Subject: Electric six-rotor survey drone

Hello,

We map towns and quarries from the air, and our crews need an electric six-rotor survey drone. It must photograph the ground straight down and from four slanting directions in one pass, with no part of the aircraft in any picture. We'll take about 100 a year.

It carries our five camera modules. Each weighs 160 g, runs on 12 V and has a 24 x 16 mm sensor. One has a 25 mm lens and four have 35 mm lenses. The payload is 2.5 kg with its housing, and its mounting must hold it at 3 g. Take-off mass must stay under 20 kg, with total thrust at least one and a half times the weight. We want 25 minutes of hover with a fifth of the charge left. Our chargers take 22.2 V lithium packs, and the aircraft runs on 44.4 V nominal.

Crews take off from small clearings, so the aircraft must fit a 2.7 m circle with its propellers turning. It travels in a van that is 1.7 m wide inside. One person must get it ready, pack it away and change the batteries without tools. It will meet showers, 40 °C summers and touchdowns at 1 m/s. We often fly near steel structures, so its heading mustn't depend on a compass.

We fly these machines ourselves and mend them in our own workshop. Blades, motors, legs and cameras get broken, and a mechanic with ordinary hand tools should be able to change them.

The maker is a small aircraft shop that works in light metal and plastics. It can't make or cut carbon laminate, and it has few hands for fitting work.

Regards,
Fleet engineering

---

**What the flying asks for**

1. **Thrust.** At the 20 kg limit the weight is 196 N, so 1.5 times that is 294 N, or 49 N a rotor. I set full thrust at 57 N a rotor, 342 N in all. The payload at 3 g pulls about 75 N.

2. **Propeller size.** Six rotors on an 800 mm radius stand 800 mm apart. Propellers of 762 mm leave 38 mm between tips and span 2 x (800 + 381) = 2,362 mm. Scaled up to fill the 2.7 m circle, they would be about 870 mm across, and the packed aircraft about 1.65 m wide. That leaves almost nothing inside the van.

**Carrying six rotors and packing them away**

3. **Three forked arms.** Six straight arms would need about 6 x 650 = 3,900 mm of tube and six roots round the battery bay. Three booms with two branches each need 3 x 311 + 6 x 375 = 3,183 mm and three roots. The price is a heavier root: 2 x 57 N x 521 mm = 59 N m at the socket's mouth, against 36 N m for a straight arm. A bought 40 x 1 carbon tube has a section modulus of 1,165 mm³, so it sees 51 MPa.

4. **Branches that fold.** Branches that unplug would put power contacts for every rotor in the rain and in each day's set-up. Mine turn inward on 6 mm vertical pins, with the wires left connected. Facing branches cross, so one of each pair folds 80° and the other 64°. With the blades laid back, the farthest tip lies about 725 mm from the centre.

5. **A lock without rattle.** The sleeve's nose has 0.1 mm of play over 16.5 mm. A plain latch would leave about 2.5 mm of movement at the rotor. A hand-turned M40 x 1.5 collar therefore wedges on a 5° cone, and has 2.5 mm of further draw for wear.

**Rotor, motor and blade**

6. **Direct drive.** Hover takes 0.9 N m at 2,400 rpm and full thrust 1.8 N m at 3,400 rpm. The motor gives 1.3 N m continuously and 2.5 N m at peak, so full thrust is for short bursts. Peak current is 2.5 / 0.0955 = 26 A, within the 40 A speed controller under each motor. A reducer would add wear for torque I already have. Two 6900 bearings carry the shaft.

7. **Blades.** A blade of about 67 g, with its mass centred some 165 mm out, pulls 0.067 x 0.165 x 356² = 1.4 kN. A 10 mm sleeve of 7075, let 1.5 mm into yoke and cap, takes this in double shear; its M4 screw only clamps. The blades are PPS-GF40, which keeps its stiffness when warm and wet.

**Energy and wiring**

8. **Batteries.** Two 22.2 V, 22 Ah packs in series give 44.4 V. Hover draws about 37 A, so 0.8 x 22 / 37 h = 28.5 minutes. Six motors at peak draw about 160 A, within the 180 A plugs, which also isolate the aircraft.

9. **Cables.** Each boom holds two power pairs, two signal cables and one antenna cable. The rotors' cables lie in waves that give slack for the fold. The small XT30 plugs pass every grommet on their way, so a harness can be drawn out whole. A chafed lead could burn before the packs' own protection trips, so a 30 A blade fuse beside each outlet on the power board guards its rotor's leads. It is rated above the rotor's 26 A peak.

**A body round the battery well**

10. **Frame.** Two 2 mm aluminium plates stand 48 mm apart. The boom's moment, 62 N m at mid-socket, becomes a pair of 1.3 kN forces in them. Laminate would be lighter, but the shop can't cut it. The packs stand on a tray over the lower plate and rise through an opening in the upper one, and most of the electronics hang on a deck below.

11. **Rain.** The ABS canopy sheds most of it, and the belly has drains in its floor. A formed tub round the deck keeps off what gets between them.

12. **Heading.** Two satellite antennas stand on junctions 462 x √3 = 800 mm apart, and their tops rise above the propellers. There is also a compass in the nose; the flight controller must be set so that the heading doesn't depend on it.

**Clear pictures and soft landings**

13. **Camera pod.** Cameras looking outward would see the skids. The four oblique ones look inward at 35° and across under the pod. The far corner of their field meets the ground about 270 mm to the side; the skid's inner face is at 318 mm. The straight-down camera's corners reach only about 180 mm.

14. **Pod suspension.** The payload and its plate weigh 2.6 kg. Eight silicone balls of the 0.3 kg grade would hold only 2.4 kg, so I took the 0.4 kg grade, which holds 3.2 kg. At 2.7 N/mm each they give √(21,600 / 2.6) / 2π = 14.5 Hz, well below the rotor's 40 Hz in hover. Two M4 bolts catch the pod if they tear.

15. **Landing gear.** Four bent aluminium legs stand on carbon skid tubes in foam sleeves. A bolt and a pin 25 mm apart hold each leg against splaying.

**How each family is made at 100 aircraft a year**

- Plates, deck and covers: laser-cut aluminium, flat, so that they need no tools.
- Sockets, junctions, mounts and yokes: milled 6061, with inside corners rounded for the cutter.
- Motor bases, shafts and pins: turned. Branch sleeves and collars: turned and milled, then hard anodised, as they run on each other.
- Blades and motor pods: injection moulded, since there are 600 or more of each a year. The pod splits at a seam so that both halves leave the mould.
- Canopy, belly, tub and camera dome: vacuum formed and routed, with draft.
- Hatch, fairings, elbows and camera bowl: printed in nylon powder, as their hollow shapes would need costly moulds.
- Bought: carbon tubes, stators, magnets, bearings, electronics, cameras, dampers and fasteners.

**Order of assembly**

1. Build the motors and balance each with its hub, without blades. Then build the branches with collar, tube, mount and pod.
2. Bond and pin the booms, and hinge the branches on.
3. Screw arms and gear beams to the lower plate; add webs and upper plate.
4. Draw the harness into the booms from below, XT30 plugs first. Hang the loaded deck, plug it in, then fit tub and belly.
5. Fit legs, skids, payload plate and the closed camera pod.
6. Fit canopy, straps and battery tray; check motor directions before the propellers go on.

**Service**

- Packs lift out by their loops after two hatch latches, two straps and two plugs.
- The camera pod comes off with four thumb screws and one plug.
- A blade needs the hub cap off. A motor lifts out upward once the pod's lower half and the speed controller are off.
- The flight controller is reached under the battery tray.

**Check against the brief**

- Payload 2.5 kg: met. The dampers are rated for 8 x 0.4 = 3.2 kg and carry 2.6 kg with their own plate.
- Payload at 3 g: not shown, and to be tested on the balls. They would get 3 x 2.6 = 7.8 kg against their 3.2 kg, and the catches touch only after 3.3 mm. Closer catches or stronger balls are needed before that test; the catch bolts would carry 37 N each.
- Mass under 20 kg: to be weighed. My budget was 15.1 kg, but aluminium plates and heavier packs bring the estimate to 17.3 kg.
- Thrust: 342 / 170 = 2.0 times the estimated weight; to be tested.
- Hover of 25 minutes: 28.5 by estimate; to be tested.
- Supply of 44.4 V from 22.2 V packs: met. A regulator on the power board makes the cameras' 12 V.
- Circle of 2.7 m: met, 2.36 m.
- Van width of 1.7 m: met, about 1.45 m.
- Set-up, packing and battery change without tools: met, but branches must fold in the right order.
- Clear pictures: met by the sight lines above.
- Touchdown at 1 m/s, showers, 40 °C and heading near steel: to be tested.
- A shop that can't cut carbon and has few hands: open. The tubes come cut to length, but their pin and bolt holes are drilled through the bonded fittings. I have to ask whether the shop can do that, or have it done outside. The fitting hours aren't worked out yet.
- Repair with hand tools: met for legs and cameras. Legs are bonded to their sockets and change with them. Blades and motors come off with hand tools too, but a rotor balanced as a whole would need a stand after each change. So each motor is balanced and marked with its hub, without blades, and blades are sold in pairs matched within 5 g mm. With 0.05 mm of play at the hub, up to 12 g mm is left, a pull of 1.5 N at full speed. Whether that runs smoothly without the stand has to be tested. A broken branch tube takes its bonded fittings with it, so the spare is a whole bonded branch, changed at its hinge pin.

Some weak spots remain. The branch's first vibration lies near 56 Hz by estimate, and the rotor reaches 57 Hz at full thrust. This could break a branch in flight, so its tube must be stiffer, and heavier. The boom bends and twists along with it, so the wall has to be worked out for the whole arm and proved in a run-up. The power board comes out only with the deck. Between the packs and the rotors' fuses there is only the packs' own protection, and a chafed main lead could burn before it trips. A main fuse close to each pack must be added before release. A blown fuse stops a rotor in flight; landing on five rotors, and above all the control of yaw, has to be worked out and then tested.

**Branches that shake**

The model that follows doesn't have the stiffer branch tubes yet, and they hold up its release.

design.py (build123d, millimetres) builds the pieces and their assembly, and ends with product, the parts list, where each made piece names the folder of its shop programs. Its other words: bodies: what moves as one, the first standing still; joins: how the copies of a body hold; joints: a tree, each at 0 in the pose drawn; stops: copies that meet at the end of a range; cables: drawn only; order: each copy with the way it comes from, and how far; show: about six seconds of the product at work; bends: pressed aside as the other moves; limbs: a latch, tab or flap that bends as part of its piece; yearly: how many are made in a year; spec: the ratings, loads, sizes and flows of such a product; drives: what moves each axis; tools: tool points with their payload; balances: it walks, flies, swims or balances. Part 1 of 4:

FILE: design.py
"""Electric hexacopter survey drone: three forked arms with folding branches, six direct-drive rotors and a five-camera pod."""

import functools
import math
from bisect import bisect

from build123d import *


# Layout. The nose points to -x; port is -y.
ARM_Z = 580  # axes of booms and branches
BOOM_ANGLES = (120, 0, 240)
JUNCTION_R = 462
FORK = 60  # each branch from its boom's line
BRANCH_L = 462  # junction to rotor
PROP_ANGLE = 75  # blades from their branch, at rest
GLUE, BOND = 0.1, 0.3  # bond lines, on the diameter: round small pieces, and round stock tube, which strays by 0.15
LEAD_IN = 0.5
CLEAR = {3: 3.4, 4: 4.5, 5: 5.5}  # clearance holes
CLINCH_HOLE = {3: 4.2, 4: 5.4}
PITCH = {3: 0.5, 4: 0.7, 5: 0.8}

# Motor, heights from the branch's axis
BASE_Z, BASE_TOP = 12, 32
BASE_D, BASE_STEP_D, BASE_FLANGE_TOP = 42, 39, 17.5
BASE_PCD, BASE_THREAD_L = 30, 6
BEARING_BORE, BEARING_D, BEARING_W = 10, 22, 6  # 6900
BEARING_Z = (14, 26.5)
BEARING_SHOULDER_D = 19
STATOR_BORE, STATOR_D, STATOR_Z, STATOR_H = 36, 81, 20.5, 10
STATOR_SLOTS, MAGNETS, AIR_GAP, WINDING_HEAD = 24, 28, 0.5, 2
RING_D, RING_BORE, RING_Z, RING_TOP = 90, 86.4, 20, 33.3
BELL_TOP, BELL_HUB_D, BELL_SPIGOT_H, BELL_SPIGOT_BORE = 39.5, 32, 2.5, 83
BELL_VENTS, BELL_VENT_R, BELL_VENT_W, BELL_VENT_ARC = 8, 30, 3, 24
BEARING_FIT, SHAFT_PRESS = 0.01, 0.03
SHAFT_D, SHAFT_END, SHAFT_HEAD_H = BEARING_BORE + BEARING_FIT, 11.4, 2.5
SHAFT_BORE, SHAFT_BORE_END = 6.5, 37  # drilled hollow from below
PILOT_D, PILOT_PLAY = 13, 0.05
CIRCLIP_GROOVE_D, CIRCLIP_GROOVE_W, CIRCLIP_T = 9.6, 1.1, 1  # DIN 471 10
WAVE_D, WAVE_T, WAVE_H = (17.8, 21.6), 0.3, 1.2  # the upper bearing floats on a wave washer, 2.06 high when free

# Folding propeller, 762 across. Blades are paired by their moment within 5 g mm. Each motor is spun with its hub, without blades, and trimmed with putty under its bell
HUB_PCD = 20
PIVOT_R, PIVOT_D, PIVOT_PLAY, PIVOT_SEAT = 30, 10, 0.05, 1.5  # each blade turns on a sleeve that is let into yoke and cap
YOKE_TOP, POST_TOP, CAP_TOP = 46.5, 56.2, 61
YOKE_HUB_R, YOKE_END_R, YOKE_FILLET = 16, 11, 8
ROOT_W, ROOT_L, ROOT_WEB = 24, 15, 4.4
ROOT_T, ROOT_BOSS_D = 8, 18  # the eye, for twice the blade's pull of 1.4 kN
POST_L = 2 * PIVOT_R - ROOT_W  # the post's ends stop the folded blades
THRUST_WASHER_T = 1
BLADE_Z = YOKE_TOP + THRUST_WASHER_T + ROOT_T / 2
HUB_SCREW_Z, PIVOT_HEAD_Z = 58.5, 59.7
BLADE_EDGE = 0.8
BLADE_ROWS = [  # radius, leading edge's y and z, chord, pitch, thickness
    (40, 11, 0, 22, 0, 4.4), (46, 11.5, 0, 23, 0, 4.4), (70, 17, 5, 50, 11, 4.4), (100, 18, 7, 71, 12, 3.9), (145, 17, 8, 79, 11, 3.3),
    (200, 15, 8, 72, 9, 2.8), (250, 14, 7, 55, 8, 2.4), (300, 13, 6, 38, 7, 2), (350, 11, 6, 23, 6, 1.8), (368, 10, 4, 18, 5, 1.8), (381, 3, -12, 9, 5, 2.6)]
BLADE_CRESTS = [(40, 0.33), (46, 0.33), (70, 0.27), (100, 0.25), (381, 0.25)]  # radius, and the share of the chord where it is thickest: mass well forward keeps flutter above 4500 rpm
BLADE_SHARES = (0, 0.03, 0.12, 0.28, 0.5, 0.75, 1)  # of the chord
BLADE_STATIONS = (40, 46, 54, 64, 76, 90, 106, 124, 145, 170, 200, 230, 260, 290, 315, 335, 350, 361, 369, 375, 381)

# Motor pod, from the rotor's axis; +x points away from the junction
MOUNT_D, MOUNT_NECK_X, MOUNT_WALL_X = 35, -66, -23
PLATFORM_Z, PLATFORM_R, PLATFORM_BORE, MOTOR_SINK_D = 7, 21, 19, 9.2
MOUNT_PIN_X, MOUNT_PORT_D, MOUNT_PORT_Z = -37, 16, -3
TUBE_END_X = -27
CUP_SCREW_Y, CUP_EAR_R, CUP_TAB_W, CUP_SPIGOT_D, CUP_EAR_HOLE = 26, 5.5, 12, 5.8, 6.2
CUP_D, CUP_TOP_D, CUP_H, CUP_SEAM_Z, CUP_EDGE_R, CUP_WALL = 104, 96, 42, -11, 4, 1.8
HOOD_ROWS = [(-41, 24, 20.5), (-52, 20.6, 20), (MOUNT_NECK_X, 19.3, 19.3)]  # x, half width, top
DRAFT = 1
LENS_X, LENS_W = 45, 22
LAMP_X, LAMP_W, LAMP_H, BOARD_T = 39, 26, 14, 1.6
ESC_X, ESC_SIZE, ESC_SCREW_Y, ESC_EAR_T = 9, (40, 32, 15), 19.5, 1.5
FEED_SIZE, FEED_Z, FEED_POLES = (5.2, 10.2), -1, 5  # XT30: it passes every grommet and cross pin on its way from the deck
PHASE_SIZE, PHASE_X, PHASE_POLES, POD_PLUG_H = (5.4, 13.4), 16, 4, 8  # MR30
SIGNAL_X, SIGNAL_SIZE, LAMP_SOCKET_Y = 0, (5, 7, 4.4), 11

# Branch and its folding joint, along the branch from the junction's centre; +y is the boom's side
BRANCH_D, BRANCH_WALL = 30, 2
FACE_S, NOSE_D, NOSE_END, CABLE_BORE = 36, 32, 54, 26
NOSE_BORE, THROAT_DEPTH = NOSE_D + 0.1, 20
HINGE_Y, HINGE_D, HINGE_PLAY = 25, 6, 0.03
EAR_T, EAR_R, EAR_GAP, EAR_FILLET = 24, 7, 0.5, 4.2
BUSH_D, BUSH_L, BUSH_FLANGE = 8, 8, 1
FOLDS = (80, 64)  # facing branches cross: those of the anticlockwise rotors fold first, the others lie outside them
STOW_YOKES, STOW_BLADES = (90, 130), 80  # yokes from their branch, and blades from their yoke, when folded
HEEL_R, HEEL_TIP = 18, 5  # the ear's heel, which lands on the junction's side
LOBE_ALONG, LOBE_ACROSS = 13, (-4, -10)  # the lugs' lobes from the pin, as the folded branch sees them
THREAD_D, THREAD_PITCH, THREAD_END = 40, 1.5, 68  # M40 x 1.5
THREAD_ROOM, CREST_ROOM = 0.3, 0.15  # the sleeve's flanks and crest are cut so much under size: hard anodising of both threads takes 0.1 and 0.05, so that 0.2 and 0.1 of play stay
SLEEVE_D, SLEEVE_END, SLEEVE_SEAT, SLEEVE_FLATS = 36, 96, 60, 35
COLLAR_S, COLLAR_L, COLLAR_D, COLLAR_TRAVEL = 46, 34, 48, 7
COLLAR_DRAW = 2.5  # how much further the collar can go, to take up play and wear
COLLAR_THREAD, COLLAR_RUN_OUT, COLLAR_TAIL_BORE = (56, 71), 3.5, SLEEVE_D + 0.3
COLLAR_RING, RING_GROOVE_D, RING_GROOVE_S = (35.5, 2), 39.3, (76, 78.6)  # a greased O-ring brakes the collar and keeps grit from its thread
COLLAR_FLUTES, FLUTE_D, FLUTE_DEPTH = 16, 6, 1
BRANCH_BOLT_S = COLLAR_S + COLLAR_L + COLLAR_TRAVEL + 3.5  # its head stops the collar
BRANCH_BOLT_D, FLATS_S = 4.1, BRANCH_BOLT_S - 5
BRANCH_TUBE_L = BRANCH_L + TUBE_END_X - SLEEVE_SEAT
CLIP_GROOVE_D, CLIP_GROOVE_W = 5, 0.75  # DIN 6799 5

# Junction, from its centre; +x points away from the body
JUNCTION_H, JUNCTION_BACK, JUNCTION_ROOF = 43, -28, 4.5
CHEEK_S, CHEEK_Y = COLLAR_S - COLLAR_DRAW, (-22, -3)
LIP_D, LIP_END, LIP_TAPER = 40.2, COLLAR_S + COLLAR_TRAVEL - 0.5, 5  # the collar wedges on this cone
LIP_H = 35  # flats relieve the lip's horns, so that it bears opposite the hinge
LUG_R, LUG_FILLET = EAR_R + EAR_GAP, 6.2
LUG_GAP = EAR_T + 2 * BUSH_FLANGE + 0.2
EAR_SLOT_Y, EAR_SLOT_R, EAR_SLOT_DEPTH = 9, 4.2, 11
JUNCTION_ROOM = [(38, 15), (4, 35), (-24, 17)]
JUNCTION_ROOM_R = 7
COVER_SCREWS, COVER_T, COVER_THREAD_L = [(35.5, 24), (-12, 31)], 1, 7
SPIGOT_L, SPIGOT_BORE, SPIGOT_DEPTH, SPIGOT_PIN_X = 40, 33, 52, -50
ANTENNA_THREAD, ANTENNA_STUD, FINE_PITCH = 20, 12, 1  # M20 x 1 and M12 x 1
ANTENNA_BASE_H, ANTENNA_D, ANTENNA_H = 16, 25, 56

# Booms, by radius from the centre
BOOM_D, BOOM_WALL = 40, 1
SOCKET_R, SOCKET_SHOULDER, SOCKET_PIN_R = (120, 172), 3, 150
SOCKET_W, SOCKET_FLANGE, SOCKET_RING_D, SOCKET_FILLET = 54, 6, 44, 4.2
SOCKET_SCREW_R, SOCKET_SCREW_Y = (128, 164), 22
SOCKET_BAY_L, SOCKET_BAY_Y, SOCKET_BAY_DEPTH, SOCKET_BAY_R = 24, 17, 10, 5.2  # the flanges are cut away between their screws
BOOM_START = SOCKET_R[0] + SOCKET_SHOULDER
BOOM_L = JUNCTION_R + JUNCTION_BACK - BOOM_START
FAIRING_L, FAIRING_SQUARE_L, FAIRING_TIP_D, FAIRING_CORNER, FAIRING_WALL = 84, 38, 42.2, 8, 1.6

# Centre frame
PLATE_T, FRAME_H = 2, 48
LOWER_Z, UPPER_Z = ARM_Z - FRAME_H / 2 - PLATE_T, ARM_Z + FRAME_H / 2
FRAME_TOP = UPPER_Z + PLATE_T
LOWER_OUTLINE = [(176, 36), (141, 106), (141, 145), (112, 145), (20, 152), (-60, 169), (-112, 143), (-153, 145), (-153, 70), (-164, 54), (-153, 38), (-153, 19), (-210, 14)]
COMPASS_X, COMPASS_SIZE = -194, (26, 26, 8)  # on the plate's tongue in the nose, 300 from the battery leads
SERVICE_OPENING = [(70, 60), (-99, 60)]  # under the battery tray: flight controller, hub, radios and outlets are reached through it
LOWER_WINDOWS = [[(-14, 113), (36, 113), (-30, 142)], [(114, 98), (114, 134), (48, 136)]]
TRAY_HALF, TRAY_T, TRAY_SCREWS = 72, 1, [(-105, 66), (-15, 66), (76, 66)]
MAT_WINDOWS = [[(-96, 12), (-24, 12), (-24, 56), (-96, 56)], [(-10, 12), (66, 12), (66, 56), (-10, 56)]]
UPPER_CORNERS = [(SOCKET_R[1], SOCKET_W / 2), (132, 83)]
WEB_R, WEB_L, WEB_TAB, WEB_TAB_Y, POST_Y, POST_D = 128, 106, 16, 32, 60, 8
POST_THREAD_L = 8
GROMMET_R, GROMMET_HOLE, SMALL_GROMMET = 106, 20, 12
BATTERY_SIZE, BATTERY_X, BATTERY_GAP, MAT_T = (195, 76, 64), -15, 2, 3
HANDLE_X, HANDLE_SIZE, HANDLE_T = -7, (90, 18, 22), 1.5  # the packs' carrying loops
TRAY_TOP = LOWER_Z + PLATE_T + TRAY_T
BATTERY_Z = TRAY_TOP + MAT_T
BATTERY_HALF = BATTERY_SIZE[1] + BATTERY_GAP / 2
TRIM_T, TRIM_W, TRIM_L, BATTERY_PLAY = 1.5, 5.5, 146, 5  # rubber trims on the well's ends; the packs differ in length
WELL_SIZE = (BATTERY_SIZE[0] + BATTERY_PLAY + 2 * TRIM_T, 2 * BATTERY_HALF + 8)
STRAP_X, STRAP_W, STRAP_T, STRAP_L, STRAP_SLOT = (-88, 44), 20, 1.2, 600, (22, 3)
PLUG_X, PLUG_Y, PLUG_SIZE, PLUG_POLES = 103, 52, (14, 30), 15  # QS8
PLUG_SCREW_Y, PLUG_FLANGE, PLUG_HALF, PLUG_H, PLUG_NOSE = 20, 3, 12, 14, 8
PANEL_CABLE_AT = (101, 15)

# Equipment deck in the belly
DECK_Z, DECK_T = 472, 1.5
DECK_TOP = DECK_Z + DECK_T
DECK_OUTLINE = [(150, 66), (90, 98), (-98, 98), (-143, 66)]
DECK_WINDOWS = [[(56, 8), (100, 8), (100, 66), (56, 66)], [(-84, 46), (-52, 46), (-52, 76), (-84, 76)]]
DECK_POSTS = [(-27, 85), (82, 85)]
BELLY_SCREWS = [(-138, 46), (-60, 93), (145, 38)]  # they clamp belly and guard to the deck
RIB_X, RIB_SIZE, RIB_T, RIB_L = (-44, 21), (10, 20), 1.5, 184  # an angle on either side of the flight controller: they and the guard lift the deck's modes above the blade passing, 80 to 113 Hz
RIVET_D, RIVET_HOLE, RIVET_X, RIVET_Y = 3, 3.1, 5.5, (20, 52, 84)  # from each rib's back
POWER_X, POWER_SIZE, POWER_SCREWS, POWER_SPACER = 95, (104, 122), (94, 112), 10
POWER_Z = DECK_TOP + POWER_SPACER
OUTLETS = [(56, 38), (56, 14), (117, 16), (117, -16), (56, -14), (56, -38)]  # XT60, by rotor
OUTLET_SIZE, OUTLET_POLES, OUTLET_H, OUTLET_PLUG_H = (8.2, 15.6), 7.2, 16, 8
FUSES = [(65, 38), (65, 14), (108, 16), (108, -16), (65, -14), (65, -38)]  # beside the outlets, by rotor
FUSE_HOLDER, FUSE_BLADE = (7, 16, 9), (4, 11, 18)
BULLET_D, BULLET_H, BULLET_SLEEVE = 8, 13, (12, 14)  # the battery leads' plugs, which pass the grommets
AVIONICS_FEED, PAYLOAD_FEED = (84, 12), (84, -12)
CONTROLLER_X, CONTROLLER_SIZE, PAD_T = sum(RIB_X) / 2, (44, 84, 22), 3
HUB_X, HUB_SIZE = -62, (32, 54, 14)
RADIO_AT, RADIO_SIZE = (-108, 30), (40, 50, 14)
CONTROLLER_SOCKETS = [(x, y) for x in (12, -12) for y in (32, 11, -11, -32)]
HUB_SOCKETS = [(-8, 20), (8, 20), (8, 6), (8, -6), (8, -20), (-8, -20), (-8, 0)]  # six speed controllers and the flight controller
RADIO_SOCKETS = [(-8, 14), (-8, -14), (10, 0)]

# Guard: a tub round the deck, from under its rim up to the lower plate
GUARD_OUTLINE, GUARD_FLANGE = [(168, 77), (94, 116), (-104, 116), (-161, 76)], 9.5  # the flange's edge
GUARD_WALL, GUARD_DRAFT, GUARD_CORNER_R, GUARD_EDGE_R = 1.1, 3, 14, 3.6
GUARD_Z = DECK_Z - GUARD_WALL
GUARD_SCREWS = [(163, 50), (146, 83), (30, 111), (-119, 99), (-156, 54)]
GUARD_LAP, GUARD_TAB_R, GUARD_TRIM_R = 3, 8, 5.2  # its floor is cut out, but for a ledge under the deck's rim and a tab round each screw
GUARD_VENTS, GUARD_VENT_PITCH, GUARD_VENT_Z, GUARD_VENT_D = 7, 18, 511, 13  # cooling air passes through its ends, which nose and tail keep dry

# Canopy
SEAM_Z, SHELL_WALL, SHELL_DRAFT = 550, 2, 4
FORM_R, WELL_EDGE_R, CHEEK_EDGE_R = 3.5, 5, 8
NOSE_X, NOSE_CORNER, WAIST, TAIL_CORNER, TAIL_X = -252, (-222, 139), (-50, 209), (232, 120), 244
CROWN_ROWS = [  # x and z on the centre line; how far the shoulders sweep back and roll off
    (-266, 515, 19, 0), (-252, 550, 19, 0), (-236, 580, 19, 0), (-212, 604, 16, 2), (-181, 624, 10, 4), (-146, 639, 3, 6), (-100, 653, 0, 11), (-45, 664, 0, 16),
    (10, 671, 0, 17), (65, 675, 0, 16), (120, 674, -1, 13), (165, 666, -5, 10), (204, 650, -9, 7), (238, 622, -11, 4), (265, 592, -11, 0)]
SHOULDER_Y = 110
SHOULDER_ROLL = [(0, 0), (35, 0.06), (70, 0.3), (100, 0.8), (120, 1.25), (160, 1.7), (240, 1.9)]
FLANK_ROWS = [  # x; the rim's y; y and z half way up; y and z under the shoulder's step
    (-280, 112, 107, 565, 101, 580), (-222, 139, 135, 565, 129, 581), (-180, 157, 147, 578, 133, 601), (-135, 176, 158, 590, 129, 621), (-95, 192, 167, 598, 126, 631),
    (-50, 209, 180, 601, 123, 638), (0, 220, 186, 608, 121, 643), (50, 222, 178, 616, 119, 646), (125, 200, 152, 621, 112, 648), (200, 168, 124, 621, 92, 643), (280, 130, 94, 618, 66, 634)]
SKIRT_CUT = ((40, SEAM_Z), (236, 603))  # the skirt rises to the tail and lets the cooling air out
NOTCH_AT, NOTCH_W, NOTCH_LEAN = (-98, 582), 45, 20  # for the front booms, seen from the side
TURRET_X, TURRET_D, TURRET_TOP, TURRET_HOLE = 174, 60, 675, 44
CAP_D, CAP_H, CAP_SHOULDER = 52, 6, 1.5
RECEIVER_SIZE = (40, 12)
RECEIVER_Z = TURRET_TOP + CAP_SHOULDER - RECEIVER_SIZE[1]
HATCH_X, HATCH_HALF, HATCH_CORNERS, HATCH_RIM_Z, HATCH_GAP = (-146, 125), (106, 99), (10, 28), 655, 0.8
LEDGE_Z, OPENING_X, OPENING_HALF, OPENING_CORNERS = 623, (-120, 113), 84, (6, 18)
CANOPY_SCREWS = [(-105, 89.5), (60, 89.5)]
CANOPY_SPACER = LEDGE_Z - SHELL_WALL - FRAME_TOP
GASKET_T, GASKET_SQUEEZE, GASKET_INSET, GASKET_FRONT, HATCH_SOLE = 3, 0.8, (1, 4), -131, 4.4
DRAIN_AT, DRAIN_OUT, HOSE_D, HOSE_BORE = (-136, 92), (-172, 72), 6, 4  # from the gutter ahead of the gasket out through the belly
HATCH_WALL = 1.6
VENTS, VENT_Y, VENT_SIZE = [(-50, 640), (62, 650)], 85, (38, 14)  # x and floor
VENT_SILL, SCUPPER = 8, (14, 3)
LATCH_X, FINGER_W, FINGER_FLOOR = 10, 32, 630
LATCH_W, LATCH_T, LATCH_LEAN, LATCH_CATCH, LATCH_ROOT_Z, LATCH_SWING = 24, 2.3, 3, 2.2, 658, 4.6
FINGER_BACK, LATCH_SLOT = 75, (77.4, 86.8)
LATCH_SEAL_Y, LATCH_SEAL_T, LATCH_SEAL_GRIP = 91, 2, 0.4
LATCH_Y, BARB_Y, HOOK_Z = OPENING_HALF - 0.4, OPENING_HALF + LATCH_CATCH, LEDGE_Z - SHELL_WALL - 0.1
HATCH_FEET, HATCH_OVERTRAVEL = [(-85, 89), (90, 89)], 0.5  # the feet stop on the ledge this far past the latches' click
BUTTON_X, BUTTON_PITCH, BUTTON_D = 98, 36, 13
PLUNGER_D, PLUNGER_DEPTH, PLUNGER_PROUD, KEY_STROKE, STOP_STROKE = 10, 6, 0.6, 0.5, 2  # each switch seals its own plunger, which stays proud of the hatch when it is pressed
DISPLAY_X, DISPLAY_SIZE, DISPLAY_POSTS = 56, (24, 42), (-9, 9)
DISPLAY_PINS, HEADER_PITCH = (4, 2), 2.54  # the posts are soldered 0.1 inch pin headers, of unlike length so that the display goes in one way round only
PANEL_X, PANEL_SIZE, PANEL_Z, PANEL_SCREWS = 74, (72, 88), 659, (36, 76)
PANEL_SEAL_Z, PANEL_SEAL_T, PANEL_SEAL_W, PANEL_SEAL_GRIP = 668.5, 2, 4.5, 0.2
PANEL_CABLE_D, P_CLIP_AT, P_CLIP_W, P_CLIP_T, P_CLIP_REACH = 3.5, (30, PANEL_CABLE_AT[1], 641), 8, 1, 8  # the clip takes the cable's pull and flexing off its plug

# Belly
BELLY_TAIL, BELLY_CORNER, BELLY_TOP = 234, (218, 146), SEAM_Z - 0.5
BELLY_Z, BELLY_WALL = DECK_Z - 7, 1.2  # water runs along its floor, under the deck, to the drains
DIMPLE_Z, DIMPLE_D = GUARD_Z - BELLY_WALL, 11  # the screws' seats, drawn up to the guard at 45 degrees
BELLY_DRAINS = [(-160, 92), (-46, 140), (60, 116), (158, 94)]  # round the floor's edge, so that one is lowest however it tilts
BELLY_ROWS = [(BELLY_TOP, 5), (515, 14), (BELLY_Z, 56)]  # z, and how far inside the rim
BELLY_CORNER_R, BELLY_EDGE_R = 16, 8
INTAKE_X, INTAKE_SIZE = -208, (8, 130)
STRUT_SLOTS = ((136, 164), (133, 159))  # front and rear, from y to y

# Landing gear
GEAR_X, LEG_X, LEG_Y = -6, 134, 163
BEAM_W, BEAM_H, BEAM_WALL, BEAM_L = 15, 25, 1.5, 286
BEAM_Z = LOWER_Z - BEAM_H
CRUSH_D, CRUSH_L = 9, BEAM_H - 2 * BEAM_WALL - 0.2
STRUT_T, STRUT_FOOT, STRUT_SCREW_Y, STRUT_THREAD_L, TONGUE_W = 12, (108, 144), (118, 133), 10, 16
STRUT_WINDOW, STRUT_WINDOW_W = ((143, 514), (152, 511)), 9  # the centres of its ends, y and z
LEG_SOCKET_D, LEG_SOCKET_Z, CLEVIS_D, CLEVIS_TOP, CLEVIS_FLATS = 36, (450, 489), 24, 504, 20
CLEVIS_SLOT, LEG_BOLT_D, LEG_BOLT_Z, LEG_PIN_D, LEG_PIN_Z = STRUT_T + 0.1, 5.1, 497, 6, 472
TONGUE_END, TONGUE_WINDOW = 465, (21.6, 3.1)  # the tongue reaches into the leg, where the pin passes through it; length and corners of its way
LEG_D, LEG_WALL, LEG_TOP, KNEE_Z, LEG_BEND_R, LEG_LEAN, SHIN_L = 25, 1.2, 484, 424, 60, 38, 268
LEG_OVERLAP, SHIN_BOLTS = 48, (24, 37)  # in the elbow, and the bolts from the leg's end
SKID_Y, SKID_L, SKID_D, SKID_WALL, SKID_SLEEVE_D = 339, 430, 35, 1, 41
SKID_Z = SKID_SLEEVE_D / 2
ELBOW_R, ELBOW_X, ELBOW_LEAN, ELBOW_WALL, ELBOW_TOP_D, ELBOW_SPIGOT = 76, 231, 12, 2.4, 30, 40
ELBOW_NECK_BORE, ELBOW_NECK_L, ELBOW_BLEND = 24, 8, 5  # the wall thickens from both sides toward the tube's end, and a cone blends spigot into elbow
ELBOW_DRAIN_D, ELBOW_DRAIN_ANGLE = 4, 10  # rain that runs down inside the leg leaves here, where the bore is lowest
SHIN_FLATS = ELBOW_TOP_D - 1.6

# Camera pod
POD_X, POD_D, POD_SEAM_Z, POD_WALL, POD_RIM = 30, 300, 312, 1.6, 7
POD_GASKET_T, POD_GASKET_GAP, POD_CABLE_Y = 4, 2.4, 1.6
DOME_ROWS = [(147, 338), (137, 366), (120, 395), (98, 417)]  # radius, z
BOWL_ROWS, BOWL_FLOOR = [(148, 286), (141, 263), (127, 245)], 238
CHANNEL_W, CHANNEL_Z, FACET_R, FACET_TILT = 90, 258, 103, 45
VAULT_R, CAMERA_TILT = (97, 46), 35  # the oblique cameras look inward from this slope, across under the pod and so inside the far skid
VAULT_Z = CHANNEL_Z + (VAULT_R[0] - VAULT_R[1]) * math.tan(math.radians(CAMERA_TILT))
WINDOW_D, WINDOW_HOLE, GLASS_T = 52, 46, 2
CAMERA_SEAT, CAMERA_SIZE, CAMERA_SCREW_Y, CAMERA_EAR_T = 36, (56, 56, 30), 35, 3
POD_SCREW_R, POD_SEAT, PAYLOAD_SQUARE = 136, 4, 100
HANGER_SIZE, HANGER_W, HANGER_WALL, HANGER_R = (60, 30), 16, 1.5, 83  # slices of rectangular tube between the dome and the payload plate
HANGER_SCREW_R, HANGER_WASHER, THUMB_HEAD, THUMB_L = (62, 75), (9, 0.8), (16, 3.5), 8
DOME_LUG_D, DOME_LUG_H, DOME_LUG_PAD = 9.2, 12, (36, 22)
GX_THREAD, GX_FRONT, GX_FLANGE, GX_NUT, GX_PLUG_L = 12, 9.5, (15, 2), (14, 2), 24  # GX12
PORT_AT, PORT_THREAD, PORT_FLANGE, PORT_NUT, PORT_L = (0, 90), 16, (20, 5), (19, 3), 14  # the data port, under the bowl
DAMPER_R, DAMPER_D, DAMPER_H, DAMPERS = 88, 20, 17, 8
DAMPER_NECK, DAMPER_FLANGE, DAMPER_BORE, DAMPER_WALL = 9, 13, 5, 1
FLOAT_Z = DECK_Z - DAMPER_H - PLATE_T
CATCH_L, CATCH_WASHER_T = 20, 1.2
TRIGGER_X, TRIGGER_SIZE = 45, (60, 44, 14)
TRIGGER_SOCKETS = [(0, 0), (18, -14), (-14, -14), (-14, 14), (18, 14), (20, 0), (-20, 0)]  # five cameras, the data port and the feed

LOW = (Align.CENTER, Align.CENTER, Align.MIN)
HIGH = (Align.CENTER, Align.CENTER, Align.MAX)


def sin(angle):
    return math.sin(math.radians(angle))


def cos(angle):
    return math.cos(math.radians(angle))


def tan(angle):
    return math.tan(math.radians(angle))


def turned_by(point, angle):
    return (point[0] * cos(angle) - point[1] * sin(angle), point[0] * sin(angle) + point[1] * cos(angle))


def both_sides(points):
    """The points, then their mirror images across y = 0 on the way back."""
    return [*points, *((x, -y) for x, y in reversed(points))]


def on_circle(d, count=4, start=45):
    return [turned_by((d / 2, 0), start + 360 * k / count) for k in range(count)]


def corners(size, x=0):
    return both_sides([(x - size[0] / 2, size[1] / 2), (x + size[0] / 2, size[1] / 2)])


def outline(points, radius=0, plane=Plane.XY):
    with BuildSketch(plane) as sketch:
        Polygon(*points, align=None)
        if radius:
            fillet(sketch.vertices(), radius)
    return sketch.sketch


def half_section(profile, plane=Plane.XZ):
    """The section of a round piece from its profile, (diameter, place along the axis)."""
    return outline([(d / 2, z) for d, z in profile], plane=plane)


ALONG_X = Plane(origin=(0, 0, 0), x_dir=(0, 1, 0), z_dir=(0, 0, -1))  # for sections of pieces that are round about x


def between(rows, x):
    """The row at x, on smooth curves through the rows that never overshoot them."""
    rates = [[(v - u) / (b[0] - a[0]) for u, v in zip(a, b)] for a, b in zip(rows, rows[1:])]
    slopes = [rates[0], *([2 * p * q / (p + q) if p * q > 0 else 0 for p, q in zip(a, b)] for a, b in zip(rates, rates[1:])), rates[-1]]
    k = min(max(bisect([row[0] for row in rows], x) - 1, 0), len(rows) - 2)
    step = rows[k + 1][0] - rows[k][0]
    t = (x - rows[k][0]) / step
    return [(1 + 2 * t) * (1 - t) ** 2 * a + t * (1 - t) ** 2 * step * p + t * t * (3 - 2 * t) * b + t * t * (t - 1) * step * q for a, b, p, q in zip(rows[k], rows[k + 1], slopes[k], slopes[k + 1])]


def tapped_hole(d, depth):
    """A blind thread down from z = 0, with its core hole three pitches deeper."""
    with BuildPart() as hole:
        Cylinder(d / 2, depth, align=HIGH)
        Cylinder((d - PITCH[d]) / 2, depth + 3 * PITCH[d], align=HIGH)
    return hole.part


# ---------------------------------------------------------------- Body shells


def sunk(surface, u, v, depth):
    """The point that lies depth under surface(u, v)."""
    normal = (surface(u + 0.01, v) - surface(u - 0.01, v)).cross(surface(u, v + 0.01) - surface(u, v - 0.01))
    return surface(u, v) - normal.normalized() * depth


@functools.cache
def crown(depth):
    """All that lies more than depth under the surface of nose, hatch and tail deck."""
    across = [(y, between(SHOULDER_ROLL, abs(y))[1]) for y in range(-240, 241, 30)]
    grid = [[Vector(x + sweep_back * (y / SHOULDER_Y) ** 2, y, z - roll * share) for x, z, sweep_back, roll in CROWN_ROWS] for y, share in across]
    skin = Face.make_surface_from_array_of_points(grid, tol=0.3, min_deg=3, max_deg=3)
    if depth:
        up = math.copysign(1, skin.normal_at(0.5, 0.5).Z)
        grid = [[skin.position_at(u / 40, v / 40) - skin.normal_at(u / 40, v / 40) * (up * depth) for v in range(41)] for u in range(41)]
        skin = Face.make_surface_from_array_of_points(grid, tol=0.02, min_deg=3, max_deg=3)
    return Solid.extrude(skin, (0, 0, -260))


def flank_point(x, down):
    """On the flank, from its rim (down = 0) to the foot of the shoulder's step (-1)."""
    _, rim, y1, z1, y2, z2 = between(FLANK_ROWS, x)
    t = -down
    return Vector(x, rim, SEAM_Z) * (2 * (t - 0.5) * (t - 1)) + Vector(x, y1, z1) * (4 * t * (1 - t)) + Vector(x, y2, z2) * (2 * t * (t - 0.5))


STEP = Vector(0, -40, 80)  # the way that the shoulder rises from the flank


@functools.cache
def flanks(depth):
    sections, steps = [], list(range(-1, 9))
    for x in range(-275, 276, 25):
        drift = [sunk(flank_point, x, -k / 8, depth).X - x for k in steps]
        right = [Vector(x, *tuple(sunk(flank_point, x - dx, -k / 8, depth))[1:]) for k, dx in zip(steps, drift)]
        foot = flank_point(x, -1)
        normal = STEP.cross(flank_point(x + 1, -1) - flank_point(x - 1, -1)).normalized()
        right[-1] -= Vector(0, (normal.dot(right[-1] - foot) + depth) / normal.Y, 0)
        right.append(right[-1] + STEP)
        left = [Vector(x, -p.Y, p.Z) for p in reversed(right)]
        step = [Edge.make_line(a, b) for a, b in ((right[-2], right[-1]), (right[-1], left[0]), (left[0], left[1]))]
        sections.append(Wire([Edge.make_spline(right[:-1], parameters=steps), *step, Edge.make_spline(left[1:], parameters=steps), Edge.make_line(left[-1], right[0])]))
    return Solid.make_loft(sections)


def skirt_plan(z, depth):
    """The flat cheeks and the tail of the canopy, seen from above."""
    ahead = (2 * WAIST[0] - TAIL_CORNER[0], 2 * WAIST[1] - TAIL_CORNER[1])
    points = both_sides([TAIL_CORNER, ahead])
    with BuildSketch(Plane.XY.offset(z)) as plan:
        with BuildLine():
            Polyline(*points)
            ThreePointArc(points[-1], (TAIL_X, 0), points[0])
        make_face()
        fillet(plan.vertices().sort_by(Axis.X)[-2:], 20)
        offset(amount=-depth - (z - SEAM_Z + 2) * tan(SHELL_DRAFT), kind=Kind.INTERSECTION)
    return plan.sketch


def hatch_plan(z, grow=0, front=HATCH_X[0]):
    grow += (z - HATCH_RIM_Z) * tan(SHELL_DRAFT)
    half = HATCH_HALF[0] + (HATCH_HALF[1] - HATCH_HALF[0]) * (front - HATCH_X[0]) / (HATCH_X[1] - HATCH_X[0])
    with BuildSketch(Plane.XY.offset(z)) as plan:
        Polygon(*both_sides([(HATCH_X[1] + grow, HATCH_HALF[1] + grow), (front - grow, half + grow)]), align=None)
        fillet(plan.vertices().group_by(Axis.X)[0], HATCH_CORNERS[0] + grow)
        fillet(plan.vertices().group_by(Axis.X)[-1], HATCH_CORNERS[1] + grow)
    return plan.sketch


@functools.cache
def canopy_form(depth):
    """The canopy as a solid, depth under its skin: at the wall's depth it is the forming tool, and runs on below the rim."""
    top, floor = TURRET_TOP + 25, LEDGE_Z - depth
    with BuildPart() as turret:
        with Locations((TURRET_X, 0, TURRET_TOP - depth)):
            Cone(TURRET_D / 2 - depth + 50 * tan(SHELL_DRAFT), TURRET_D / 2 - depth, 50, align=HIGH)
        fillet(turret.edges().sort_by(Axis.Z)[-1], FORM_R - depth)
    with BuildPart() as well:
        loft([hatch_plan(z, HATCH_GAP + depth) for z in (floor, top)], ruled=True)
        fillet(well.faces().sort_by(Axis.Z)[0].edges(), FORM_R - SHELL_WALL + depth)
    with BuildPart() as form:
        loft([skirt_plan(z, depth) for z in (SEAM_Z - 1.5 * depth, top)], ruled=True)
        add(flanks(depth), mode=Mode.INTERSECT)
        add(crown(depth), mode=Mode.INTERSECT)
        fillet(form.edges().filter_by(lambda edge: abs(edge.center().Y) > 150 and edge.center().Z > 600), CHEEK_EDGE_R - depth)
        add(well.part, mode=Mode.SUBTRACT)
        deck = max(form.faces().filter_by(lambda face: face.bounding_box().max.Z > HATCH_RIM_Z), key=lambda face: face.area)
        fillet(deck.inner_wires()[0].edges(), WELL_EDGE_R - depth)
        add(turret.part)
    return form.part


def battery_opening():
    with BuildSketch() as opening:
        Polygon(*both_sides([(x, OPENING_HALF) for x in reversed(OPENING_X)]), align=None)
        fillet(opening.vertices().group_by(Axis.X)[0], OPENING_CORNERS[0])
        fillet(opening.vertices().group_by(Axis.X)[-1], OPENING_CORNERS[1])
    return opening.sketch


def boom_notch():
    with BuildSketch(Plane.XZ) as notch, Locations(NOTCH_AT):
        Circle(NOTCH_W / 2)
        Rectangle(NOTCH_W, 60, -NOTCH_LEAN, align=(Align.CENTER, Align.MAX))
    return notch.sketch


def make_canopy():
    (x0, z0), (x1, z1) = SKIRT_CUT
    with BuildPart() as canopy:
        add(canopy_form(0))
        add(canopy_form(SHELL_WALL), mode=Mode.SUBTRACT)
        skirt = outline([(2 * x0 - x1, 2 * z0 - z1), (2 * x1 - x0, 2 * z0 - z1), (2 * x1 - x0, 2 * z1 - z0)], plane=Plane.XZ)
        extrude(skirt, WAIST[1] + 20, both=True, mode=Mode.SUBTRACT)
        extrude(boom_notch(), WAIST[1], both=True, mode=Mode.SUBTRACT)
        extrude(battery_opening(), LEDGE_Z + 1, mode=Mode.SUBTRACT)
        with Locations((TURRET_X, 0, TURRET_TOP)):
            Hole(TURRET_HOLE / 2, 5)
        with Locations(*((x, y, LEDGE_Z) for x, y in both_sides(CANOPY_SCREWS))):
            Hole(CLEAR[3] / 2, 5)
        with Locations(*((x, y, LEDGE_Z) for x, y in both_sides([DRAIN_AT]))):
            Hole((HOSE_D + GLUE) / 2, 5)
    return canopy.part


DRAIN_RUN = Vector(DRAIN_OUT) - Vector(DRAIN_AT)


def make_drain_hose():  # from the gutter's hole, with its run along x
    run = DRAIN_RUN.length
    with BuildPart() as hose:
        with BuildLine():
            FilletPolyline((0, 0, LEDGE_Z), (0, 0, LEDGE_Z - 22), (run, 0, ARM_Z - 20), (run, 0, BELLY_Z - 3), radius=4 * HOSE_D)
        with BuildSketch(Plane.XY.offset(LEDGE_Z)):
            Circle(HOSE_D / 2)
            Circle(HOSE_BORE / 2, mode=Mode.SUBTRACT)
        sweep()
    return hose.part


BUTTONS = [(BUTTON_X, k * BUTTON_PITCH) for k in (-1, 0, 1)]
PANEL_HOLES = corners(PANEL_SCREWS, PANEL_X - 12)


def panel_plan(grow):
    """The display and the three buttons."""
    with BuildSketch() as plan:
        with Locations((DISPLAY_X, 0)):
            RectangleRounded(DISPLAY_SIZE[0] + 2 * grow, DISPLAY_SIZE[1] + 2 * grow, 0.6 + grow)
        with Locations(*BUTTONS):
            Circle(BUTTON_D / 2 + grow)
    return plan.sketch


def panel_seal_plan():
    front, back = DISPLAY_X - DISPLAY_SIZE[0] / 2 - PANEL_SEAL_W, BUTTON_X + BUTTON_D / 2 + PANEL_SEAL_W
    step, narrow, wide = BUTTON_X - BUTTON_D / 2 - PANEL_SEAL_W, DISPLAY_SIZE[1] / 2 + PANEL_SEAL_W, BUTTON_PITCH + BUTTON_D / 2 + PANEL_SEAL_W
    return outline(both_sides([(back, wide), (step, wide), (step, narrow), (front, narrow)]), 3)


P_CLIP_BOSS = (P_CLIP_AT[0], P_CLIP_AT[1] + P_CLIP_REACH, P_CLIP_AT[2] + P_CLIP_T)
LATCH_KNEE_Z = FINGER_FLOOR - HATCH_WALL  # the arm is upright below its seal, and leans inward above


def make_hatch():
    foot, top, far = LEDGE_Z + GASKET_T - GASKET_SQUEEZE, TURRET_TOP + 25, HATCH_HALF[0] + 4
    back, root = LATCH_Y - LATCH_T, LATCH_Y - LATCH_LEAN
    hook = [(root, LATCH_ROOT_Z), (root - LATCH_T, LATCH_ROOT_Z), (back, LATCH_KNEE_Z), (back, HOOK_Z - 6), (LATCH_Y - 0.5, HOOK_Z - 6), (BARB_Y, HOOK_Z - 1), (BARB_Y, HOOK_Z), (LATCH_Y, HOOK_Z), (LATCH_Y, LATCH_KNEE_Z)]
    pocket = [(far, top), (root, top), (root, LATCH_ROOT_Z), (FINGER_BACK, LATCH_ROOT_Z), (FINGER_BACK, FINGER_FLOOR), (far, FINGER_FLOOR)]
    troughs = [(x, side * VENT_Y, floor) for x, floor in VENTS for side in (1, -1)]
    scuppers = [(x, side * (VENT_Y + far) / 2, floor) for x, floor in VENTS for side in (1, -1)]
    with BuildPart() as inside:  # bosses, feet, troughs, the finger pockets' cups and the land for the panel's seal
        with Locations(*((x, y, PANEL_Z + BOARD_T) for x, y in PANEL_HOLES), *((x, y, LEDGE_Z + HATCH_OVERTRAVEL) for x, y in both_sides(HATCH_FEET))):
            Cylinder(3, top - LEDGE_Z, align=LOW)
        with Locations(P_CLIP_BOSS):
            Cylinder(P_CLIP_W / 2, top - LEDGE_Z, align=LOW)
        with Locations((0, 0, -HATCH_WALL)):
            with Locations(*troughs):
                Box(VENT_SIZE[0] + 2 * HATCH_WALL, VENT_SIZE[1] + 2 * HATCH_WALL, 36, align=LOW)
            with Locations(*scuppers):
                Box(SCUPPER[0] + 2 * HATCH_WALL, far - VENT_Y, SCUPPER[1] + 2 * HATCH_WALL, align=LOW)
        with Locations(*((x, y, LATCH_KNEE_Z) for x, y in both_sides([(LATCH_X, (FINGER_BACK - HATCH_WALL + far) / 2)]))):
            Box(FINGER_W + 2 * HATCH_WALL, far - FINGER_BACK + HATCH_WALL, top - FINGER_FLOOR, align=LOW)
        with BuildSketch(Plane.XY.offset(PANEL_SEAL_Z + PANEL_SEAL_T)):
            add(panel_seal_plan())
        extrude(amount=10, dir=(0, 0, 1))
        loft([hatch_plan(z, -HATCH_WALL / 2) for z in (HOOK_Z - 10, top)], ruled=True, mode=Mode.INTERSECT)
        add(crown(SHELL_WALL / 2), mode=Mode.INTERSECT)
    with BuildPart() as room:
        loft([hatch_plan(z, -HATCH_WALL) for z in (foot + HATCH_WALL, top)], ruled=True)
        extrude(hatch_plan(foot - 1, -HATCH_SOLE, GASKET_FRONT), HATCH_WALL + 2, dir=(0, 0, 1))
        add(crown(HATCH_WALL), mode=Mode.INTERSECT)
    with BuildPart() as hatch:
        loft([hatch_plan(z) for z in (foot, top)], ruled=True)
        add(crown(0), mode=Mode.INTERSECT)
        add(room.part, mode=Mode.SUBTRACT)
        add(inside.part)
        with Locations(*troughs):
            Box(*VENT_SIZE, 36, align=LOW, mode=Mode.SUBTRACT)
        with Locations(*((x, 0, floor + VENT_SILL) for x, floor in VENTS)):  # air slots high in the troughs' inner walls
            Box(VENT_SIZE[0] - 8, 2 * VENT_Y - VENT_SIZE[1] + 2, 2.5, align=LOW, mode=Mode.SUBTRACT)
        with Locations(*scuppers):  # each trough drains through the hatch's side, outside the gasket
            Box(SCUPPER[0], far - VENT_Y, SCUPPER[1], align=LOW, mode=Mode.SUBTRACT)
        for side in (1, -1):  # a finger in each pocket presses the latch inward; the pockets are open to the side, for the finger and the rain
            across = Plane.YZ.offset(LATCH_X)
            extrude(outline([(side * y, z) for y, z in pocket], plane=across), FINGER_W / 2, both=True, mode=Mode.SUBTRACT)
            with Locations((LATCH_X, side * sum(LATCH_SLOT) / 2, FINGER_FLOOR)):
                Box(LATCH_W + 2, LATCH_SLOT[1] - LATCH_SLOT[0], HATCH_WALL, align=HIGH, mode=Mode.SUBTRACT)
            extrude(outline([(side * y, z) for y, z in hook], plane=across), LATCH_W / 2, both=True)
        with BuildSketch(Plane.XY.offset(PANEL_Z + BOARD_T + 1)):
            add(panel_plan(0.4))
        extrude(amount=30, mode=Mode.SUBTRACT)
        with Locations(*((x, y, PANEL_Z + BOARD_T) for x, y in PANEL_HOLES)):
            Cylinder(0.9, 7, align=LOW, mode=Mode.SUBTRACT)
        with Locations(P_CLIP_BOSS):
            Cylinder(2.3 / 2, 10, align=LOW, mode=Mode.SUBTRACT)
    return hatch.part


def make_hatch_gasket():  # extra-soft microcellular urethane, 10 kPa at a quarter's squeeze: 12 N on each latch
    with BuildPart() as gasket:
        extrude(hatch_plan(LEDGE_Z, -GASKET_INSET[0], GASKET_FRONT), GASKET_T, dir=(0, 0, 1))
        extrude(hatch_plan(LEDGE_Z, -GASKET_INSET[1], GASKET_FRONT), GASKET_T, dir=(0, 0, 1), mode=Mode.SUBTRACT)
    return gasket.part


def make_latch_seal():  # soft foam under the finger pocket's floor: it closes round the latch's arm and gives way to it
    inner = FINGER_BACK - HATCH_WALL
    with BuildSketch() as shape:
        with Locations((0, (inner + LATCH_SEAL_Y) / 2)):
            RectangleRounded(FINGER_W + 2 * HATCH_WALL, LATCH_SEAL_Y - inner, 2)
        with Locations((0, LATCH_Y - LATCH_T / 2)):
            Rectangle(LATCH_W - 2 * LATCH_SEAL_GRIP, LATCH_T - 2 * LATCH_SEAL_GRIP, mode=Mode.SUBTRACT)
    return plate(shape.sketch, {}, LATCH_SEAL_T)


def make_panel_seal():  # it grips the display and the switches' fixed barrels, and touches nothing that moves
    with BuildSketch() as shape:
        add(panel_seal_plan())
        add(panel_plan(-PANEL_SEAL_GRIP), mode=Mode.SUBTRACT)
    return plate(shape.sketch, {}, PANEL_SEAL_T)


def make_receiver_cap():
    spigot, seat = TURRET_HOLE / 2 - 0.3, RECEIVER_SIZE[0] / 2 + 0.2
    with BuildPart() as cap:
        with BuildSketch(Plane.XZ):
            with BuildLine():
                Polyline((CAP_D / 2, CAP_SHOULDER), (CAP_D / 2, 0), (spigot, 0), (spigot, -6), (seat, -6), (seat, CAP_SHOULDER), (seat - 3, CAP_SHOULDER), (0, CAP_H - 2), (0, CAP_H))
                TangentArc((0, CAP_H), (CAP_D / 2, CAP_SHOULDER), tangent=(1, 0))
            make_face()
        revolve(axis=Axis.Z)
    return cap.part


def belly_plan(z, inset, radius):
    side = [NOSE_CORNER, WAIST, BELLY_CORNER]
    points = both_sides(side)
    with BuildSketch(Plane.XY.offset(z)) as plan:
        with BuildLine():
            Polyline(*points[:3])
            ThreePointArc(points[2], (BELLY_TAIL, 0), points[3])
            Polyline(*points[3:])
            ThreePointArc(points[5], (NOSE_X, 0), points[0])
        make_face()
        offset(amount=-inset, kind=Kind.INTERSECTION)
        fillet(plan.vertices(), radius)
    return plan.sketch


@functools.cache
def belly_form(depth):
    """The belly's tub as a solid, depth under its skin: at the wall's depth it is the forming tool."""
    (z0, a), (z1, b), (z2, c) = BELLY_ROWS
    steep, flat = math.degrees(math.atan2(b - a, z0 - z1)), math.degrees(math.atan2(c - b, z1 - z2))
    mitre, mean = depth / cos((flat - steep) / 2), (steep + flat) / 2
    rows = [(z0, a + depth / cos(steep)), (z1 + mitre * sin(mean), b + mitre * cos(mean)), (z2 + depth, c + depth * tan(45 - flat / 2))]
    with BuildPart() as form:
        loft([belly_plan(z, inset, BELLY_CORNER_R - depth) for z, inset in rows], ruled=True)
        fillet(form.edges().filter_by(lambda edge: edge.bounding_box().size.Z < 0.1 and edge.center().Z < z0 - 1), BELLY_EDGE_R - depth)
        with Locations(*((x, y, DIMPLE_Z + depth) for x, y in DIMPLES)):
            seat, high = DIMPLE_D / 2 + depth * tan(45 / 2), DIMPLE_Z - BELLY_Z
            Cone(seat + high, seat, high, align=HIGH, mode=Mode.SUBTRACT)
    return form.part


def belly_rim():
    return belly_plan(BELLY_TOP, -1, 8)


DAMPER_AT = [(POD_X + x, y) for x, y in on_circle(2 * DAMPER_R, DAMPERS, 180 / DAMPERS)]
CATCH_AT = both_sides([(POD_X, DAMPER_R)])
DIMPLES = both_sides(BELLY_SCREWS) + CATCH_AT


def belly_cutouts():
    with BuildSketch() as cutouts:
        for end, (y0, y1) in zip((-1, 1), STRUT_SLOTS):
            with Locations(*both_sides([(GEAR_X + end * LEG_X, (y0 + y1) / 2)])):
                RectangleRounded(STRUT_T + 3, y1 - y0, 5.4)
        with Locations((INTAKE_X, 0)):
            SlotOverall(INTAKE_SIZE[1], INTAKE_SIZE[0], rotation=90)
    return cutouts.sketch


POWER_HOLES = corners(POWER_SCREWS, POWER_X)
BELLY_HOLES = {CLEAR[4]: CATCH_AT, CLEAR[3]: both_sides(BELLY_SCREWS), HOSE_D + 1.5: both_sides([*BELLY_DRAINS, DRAIN_OUT]), DAMPER_D + 8: [*DAMPER_AT, (POD_X, 0)]}

def make_belly():
    with BuildPart() as belly:
        add(belly_form(0))
        extrude(belly_rim(), BELLY_WALL, dir=(0, 0, -1))
        add(belly_form(BELLY_WALL), mode=Mode.SUBTRACT)
        extrude(belly_cutouts(), BELLY_TOP, mode=Mode.SUBTRACT)
        for d, places in BELLY_HOLES.items():
            with Locations(*((x, y, BELLY_Z) for x, y in places)):
                Hole(d / 2, DECK_Z - BELLY_Z)
    return belly.part


# ---------------------------------------------------------------- Motor and propeller

SHOULDER_Z, BEARING_TOP = (BEARING_Z[0] + BEARING_W, BEARING_Z[1] - WAVE_H), BEARING_Z[1] + BEARING_W
SEAT_D = (BEARING_D - BEARING_FIT, BEARING_D + BEARING_FIT)
BASE_OUTSIDE = [(BASE_D - 1, BASE_Z), (BASE_D, BASE_Z + 0.5), (BASE_D, BASE_FLANGE_TOP), (BASE_STEP_D, BASE_FLANGE_TOP), (BASE_STEP_D, STATOR_Z),
                (STATOR_BORE - 0.04, STATOR_Z), (STATOR_BORE - 0.04, BASE_TOP - LEAD_IN), (STATOR_BORE - 1.04, BASE_TOP)]
BASE_INSIDE = [(SEAT_D[0] + 1, BASE_Z), (SEAT_D[0], BASE_Z + LEAD_IN), (SEAT_D[0], SHOULDER_Z[0]), (BEARING_SHOULDER_D, SHOULDER_Z[0]),
               (BEARING_SHOULDER_D, SHOULDER_Z[1]), (SEAT_D[1], SHOULDER_Z[1]), (SEAT_D[1], BASE_TOP - LEAD_IN), (SEAT_D[1] + 1, BASE_TOP)]


def make_motor_base():
    with BuildPart() as base:
        revolve(half_section(BASE_OUTSIDE + BASE_INSIDE[::-1]), Axis.Z)
        with Locations(*(Location((x, y, BASE_Z), (180, 0, 0)) for x, y in on_circle(BASE_PCD))):
            add(tapped_hole(4, BASE_THREAD_L), mode=Mode.SUBTRACT)
    return base.part


GROOVE_Z = (BEARING_Z[0] - CIRCLIP_T, BEARING_Z[0] - CIRCLIP_T + CIRCLIP_GROOVE_W)
SHAFT_HEAD_D, SHAFT_SEAT_D, SHAFT_TOP = PILOT_D - PILOT_PLAY, BEARING_BORE + SHAFT_PRESS, BELL_TOP + SHAFT_HEAD_H
SHAFT_OUTSIDE = [(SHAFT_D - 1, SHAFT_END), (SHAFT_D, SHAFT_END + LEAD_IN), (SHAFT_D, BEARING_TOP), (SHAFT_SEAT_D, BEARING_TOP + LEAD_IN), (SHAFT_SEAT_D, BELL_TOP),
                 (SHAFT_HEAD_D, BELL_TOP), (SHAFT_HEAD_D, SHAFT_TOP - LEAD_IN), (SHAFT_HEAD_D - 1, SHAFT_TOP)]
SHAFT_INSIDE = [(0, SHAFT_BORE_END + SHAFT_BORE / 2 / tan(118 / 2)), (SHAFT_BORE, SHAFT_BORE_END), (SHAFT_BORE, SHAFT_END)]


def make_motor_shaft():  # its head takes the thrust and centres the propeller
    with BuildPart() as shaft:
        revolve(half_section([*SHAFT_INSIDE, *SHAFT_OUTSIDE, (0, SHAFT_TOP)]), Axis.Z)
        revolve(half_section([(CIRCLIP_GROOVE_D, GROOVE_Z[0]), (SHAFT_HEAD_D, GROOVE_Z[0]), (SHAFT_HEAD_D, GROOVE_Z[1]), (CIRCLIP_GROOVE_D, GROOVE_Z[1])]), Axis.Z, mode=Mode.SUBTRACT)
    return shaft.part


BELL_FOOT, BELL_BORE = RING_TOP - BELL_SPIGOT_H, BEARING_BORE
BELL_OUTSIDE = [(RING_BORE - 0.04 - 0.6, BELL_FOOT), (RING_BORE - 0.04, BELL_FOOT + 0.3), (RING_BORE - 0.04, RING_TOP), (RING_D, RING_TOP), (RING_D, RING_TOP + 0.9), (RING_D - 1, RING_TOP + 1.4), (50, 35.8), (BELL_HUB_D, BELL_TOP)]
BELL_INSIDE = [(BELL_SPIGOT_BORE, BELL_FOOT), (BELL_SPIGOT_BORE, RING_TOP), (PILOT_D, RING_TOP), (PILOT_D, BEARING_TOP), (BELL_BORE, BEARING_TOP), (BELL_BORE, BELL_TOP - LEAD_IN), (BELL_BORE + 1, BELL_TOP)]


def bell_vents():
    with BuildSketch() as vents:
        for k in range(BELL_VENTS):
            with BuildLine(mode=Mode.PRIVATE) as arc:
                CenterArc((0, 0), BELL_VENT_R, 360 * k / BELL_VENTS - BELL_VENT_ARC / 2, BELL_VENT_ARC)
            SlotArc(arc.edge(), BELL_VENT_W)
    return vents.sketch


def make_motor_bell():
    with BuildPart() as bell:
        revolve(half_section(BELL_OUTSIDE + BELL_INSIDE[::-1]), Axis.Z)
        extrude(bell_vents(), BELL_TOP, dir=(0, 0, 1), mode=Mode.SUBTRACT)
        with Locations(*((x, y, BELL_TOP) for x, y in on_circle(HUB_PCD))):
            Hole(3 / 2)
    return bell.part


def make_stator():
    tooth = (STATOR_D / 2 - 1.5, 23.5)  # from the shoe to the yoke
    with BuildPart() as stator:
        with BuildSketch(Plane.XY.offset(STATOR_Z)):
            Circle(STATOR_D / 2)
            Circle(tooth[0], mode=Mode.SUBTRACT)
            with PolarLocations(tooth[0], STATOR_SLOTS, 180 / STATOR_SLOTS):
                Rectangle(5, 1.8, mode=Mode.SUBTRACT)
            with PolarLocations(sum(tooth) / 2, STATOR_SLOTS):
                Rectangle(tooth[0] - tooth[1] + 1, 3.6)
            Circle(tooth[1])
            Circle(STATOR_BORE / 2, mode=Mode.SUBTRACT)
        extrude(amount=STATOR_H)
        with BuildSketch(Plane.XY.offset(STATOR_Z - WINDING_HEAD)):
            with PolarLocations(0, STATOR_SLOTS):
                Polygon(*both_sides([(38, 4.5), (24.5, 2.8)]), align=None)
        extrude(amount=STATOR_H + 2 * WINDING_HEAD)
    return stator.part


def make_magnet_ring():
    face = STATOR_D / 2 + AIR_GAP
    with BuildPart() as ring:
        with BuildSketch(Plane.XY.offset(RING_Z)):
            Circle(RING_D / 2)
            Circle(RING_BORE / 2, mode=Mode.SUBTRACT)
        extrude(amount=RING_TOP - RING_Z)
        with Locations((0, 0, STATOR_Z)), PolarLocations(face + 1.25, MAGNETS):
            Box(2.5, 7.4, STATOR_H, align=LOW)
    return ring.part


PIVOTS = [(PIVOT_R, 0), (-PIVOT_R, 0)]


def yoke_plan(z):
    with BuildSketch(Plane.XY.offset(z)) as plan:
        SlotCenterToCenter(2 * PIVOT_R, 2 * YOKE_END_R)
        Circle(YOKE_HUB_R)
        fillet(plan.vertices().filter_by(lambda corner: abs(corner.X) < YOKE_HUB_R), YOKE_FILLET)
    return plan.sketch


def make_prop_yoke():
    with BuildPart() as yoke:
        extrude(yoke_plan(BELL_TOP), YOKE_TOP - BELL_TOP)
        with BuildSketch(Plane.XY.offset(YOKE_TOP)):
            add(yoke_plan(0))
            Rectangle(POST_L, 4 * YOKE_HUB_R, mode=Mode.INTERSECT)
        extrude(amount=POST_TOP - YOKE_TOP)
        with Locations((0, 0, POST_TOP)):
            Hole(PILOT_D / 2)
            with Locations(*on_circle(HUB_PCD)):
                Hole(CLEAR[3] / 2)
        with Locations(*((x, y, YOKE_TOP) for x, y in PIVOTS)):
            CounterBoreHole(4 / 2, PIVOT_D / 2, PIVOT_SEAT)
    return yoke.part


PIVOT_HEAD_BORE, HUB_SCREW_BORE, CAP_BORE = 8, 6.2, 9
PIVOT_L = POST_TOP - YOKE_TOP + 2 * PIVOT_SEAT
PIVOT_OUTSIDE = [(PIVOT_D - PIVOT_PLAY - 2 * edge, z) for edge, z in ((0.3, 0), (0, 0.3), (0, PIVOT_L - 0.3), (0.3, PIVOT_L))]


def make_blade_sleeve():  # it takes the blade's pull into yoke and cap; the screw only clamps
    with BuildPart() as sleeve:
        revolve(half_section([(CLEAR[4], 0), *PIVOT_OUTSIDE, (CLEAR[4], PIVOT_L)]), Axis.Z)
    return sleeve.part


def make_prop_cap():
    with BuildPart() as cap:
        extrude(yoke_plan(POST_TOP), CAP_TOP - POST_TOP)
        with Locations((0, 0, CAP_TOP)):
            Hole(CAP_BORE / 2)
            with Locations(*on_circle(HUB_PCD)):
                CounterBoreHole(CLEAR[3] / 2, HUB_SCREW_BORE / 2, CAP_TOP - HUB_SCREW_Z)
            with Locations(*PIVOTS):
                CounterBoreHole(CLEAR[4] / 2, PIVOT_HEAD_BORE / 2, CAP_TOP - PIVOT_HEAD_Z)
        with Locations(*((x, y, POST_TOP) for x, y in PIVOTS)):
            Cylinder(PIVOT_D / 2, PIVOT_SEAT, align=LOW, mode=Mode.SUBTRACT)
    return cap.part


def blade_point(radius, share, side, hand):
    """On the blade's top (side 1), camber line (0) or underside (-1), share of the chord behind the leading edge; from the pivot."""
    _, lead_y, lead_z, chord, pitch, thick = between(BLADE_ROWS, radius)
    crest = between(BLADE_CRESTS, radius)[1]
    half = BLADE_EDGE / 2 + (thick - BLADE_EDGE) / 2 * math.sqrt(share / crest) * ((1 - share) / (1 - crest)) ** ((1 - crest) / (2 * crest))
    camber = pitch / 90 * chord * share * (1 - share)
    return Vector(radius - PIVOT_R, hand * (lead_y - share * chord * cos(pitch)), lead_z - share * chord * sin(pitch) + camber + side * half)


def aerofoil(hand):
    sections = []
    for radius in BLADE_STATIONS:
        top, under = ([blade_point(radius, share, side, hand) for share in BLADE_SHARES] for side in (1, -1))
        curves = [Edge.make_spline(points, parameters=list(range(len(BLADE_SHARES)))) for points in (top, under[::-1])]
        sections.append(Wire([curves[0], Edge.make_line(top[-1], under[-1]), curves[1], Edge.make_line(under[0], top[0])]))
    return Solid.make_loft(sections)


def blade(hand):
    with BuildPart() as part:
        with BuildSketch():
            Circle(ROOT_W / 2 - 0.5)
            Polygon(*both_sides([(ROOT_L, ROOT_W / 2), (3, ROOT_W / 2), (0, ROOT_W / 2 - 1)]), align=None)
        extrude(amount=ROOT_WEB / 2, both=True)
        Cylinder(ROOT_BOSS_D / 2, ROOT_T)
        add(aerofoil(hand))
        Hole((PIVOT_D + 0.2) / 2)
    return part.part


def make_blade_ccw():
    return blade(1)


def make_blade_cw():
    return blade(-1)


# ---------------------------------------------------------------- Motor pod

CUP_SCREWS, ESC_SCREWS = both_sides([(0, CUP_SCREW_Y)]), both_sides([(ESC_X, ESC_SCREW_Y)])
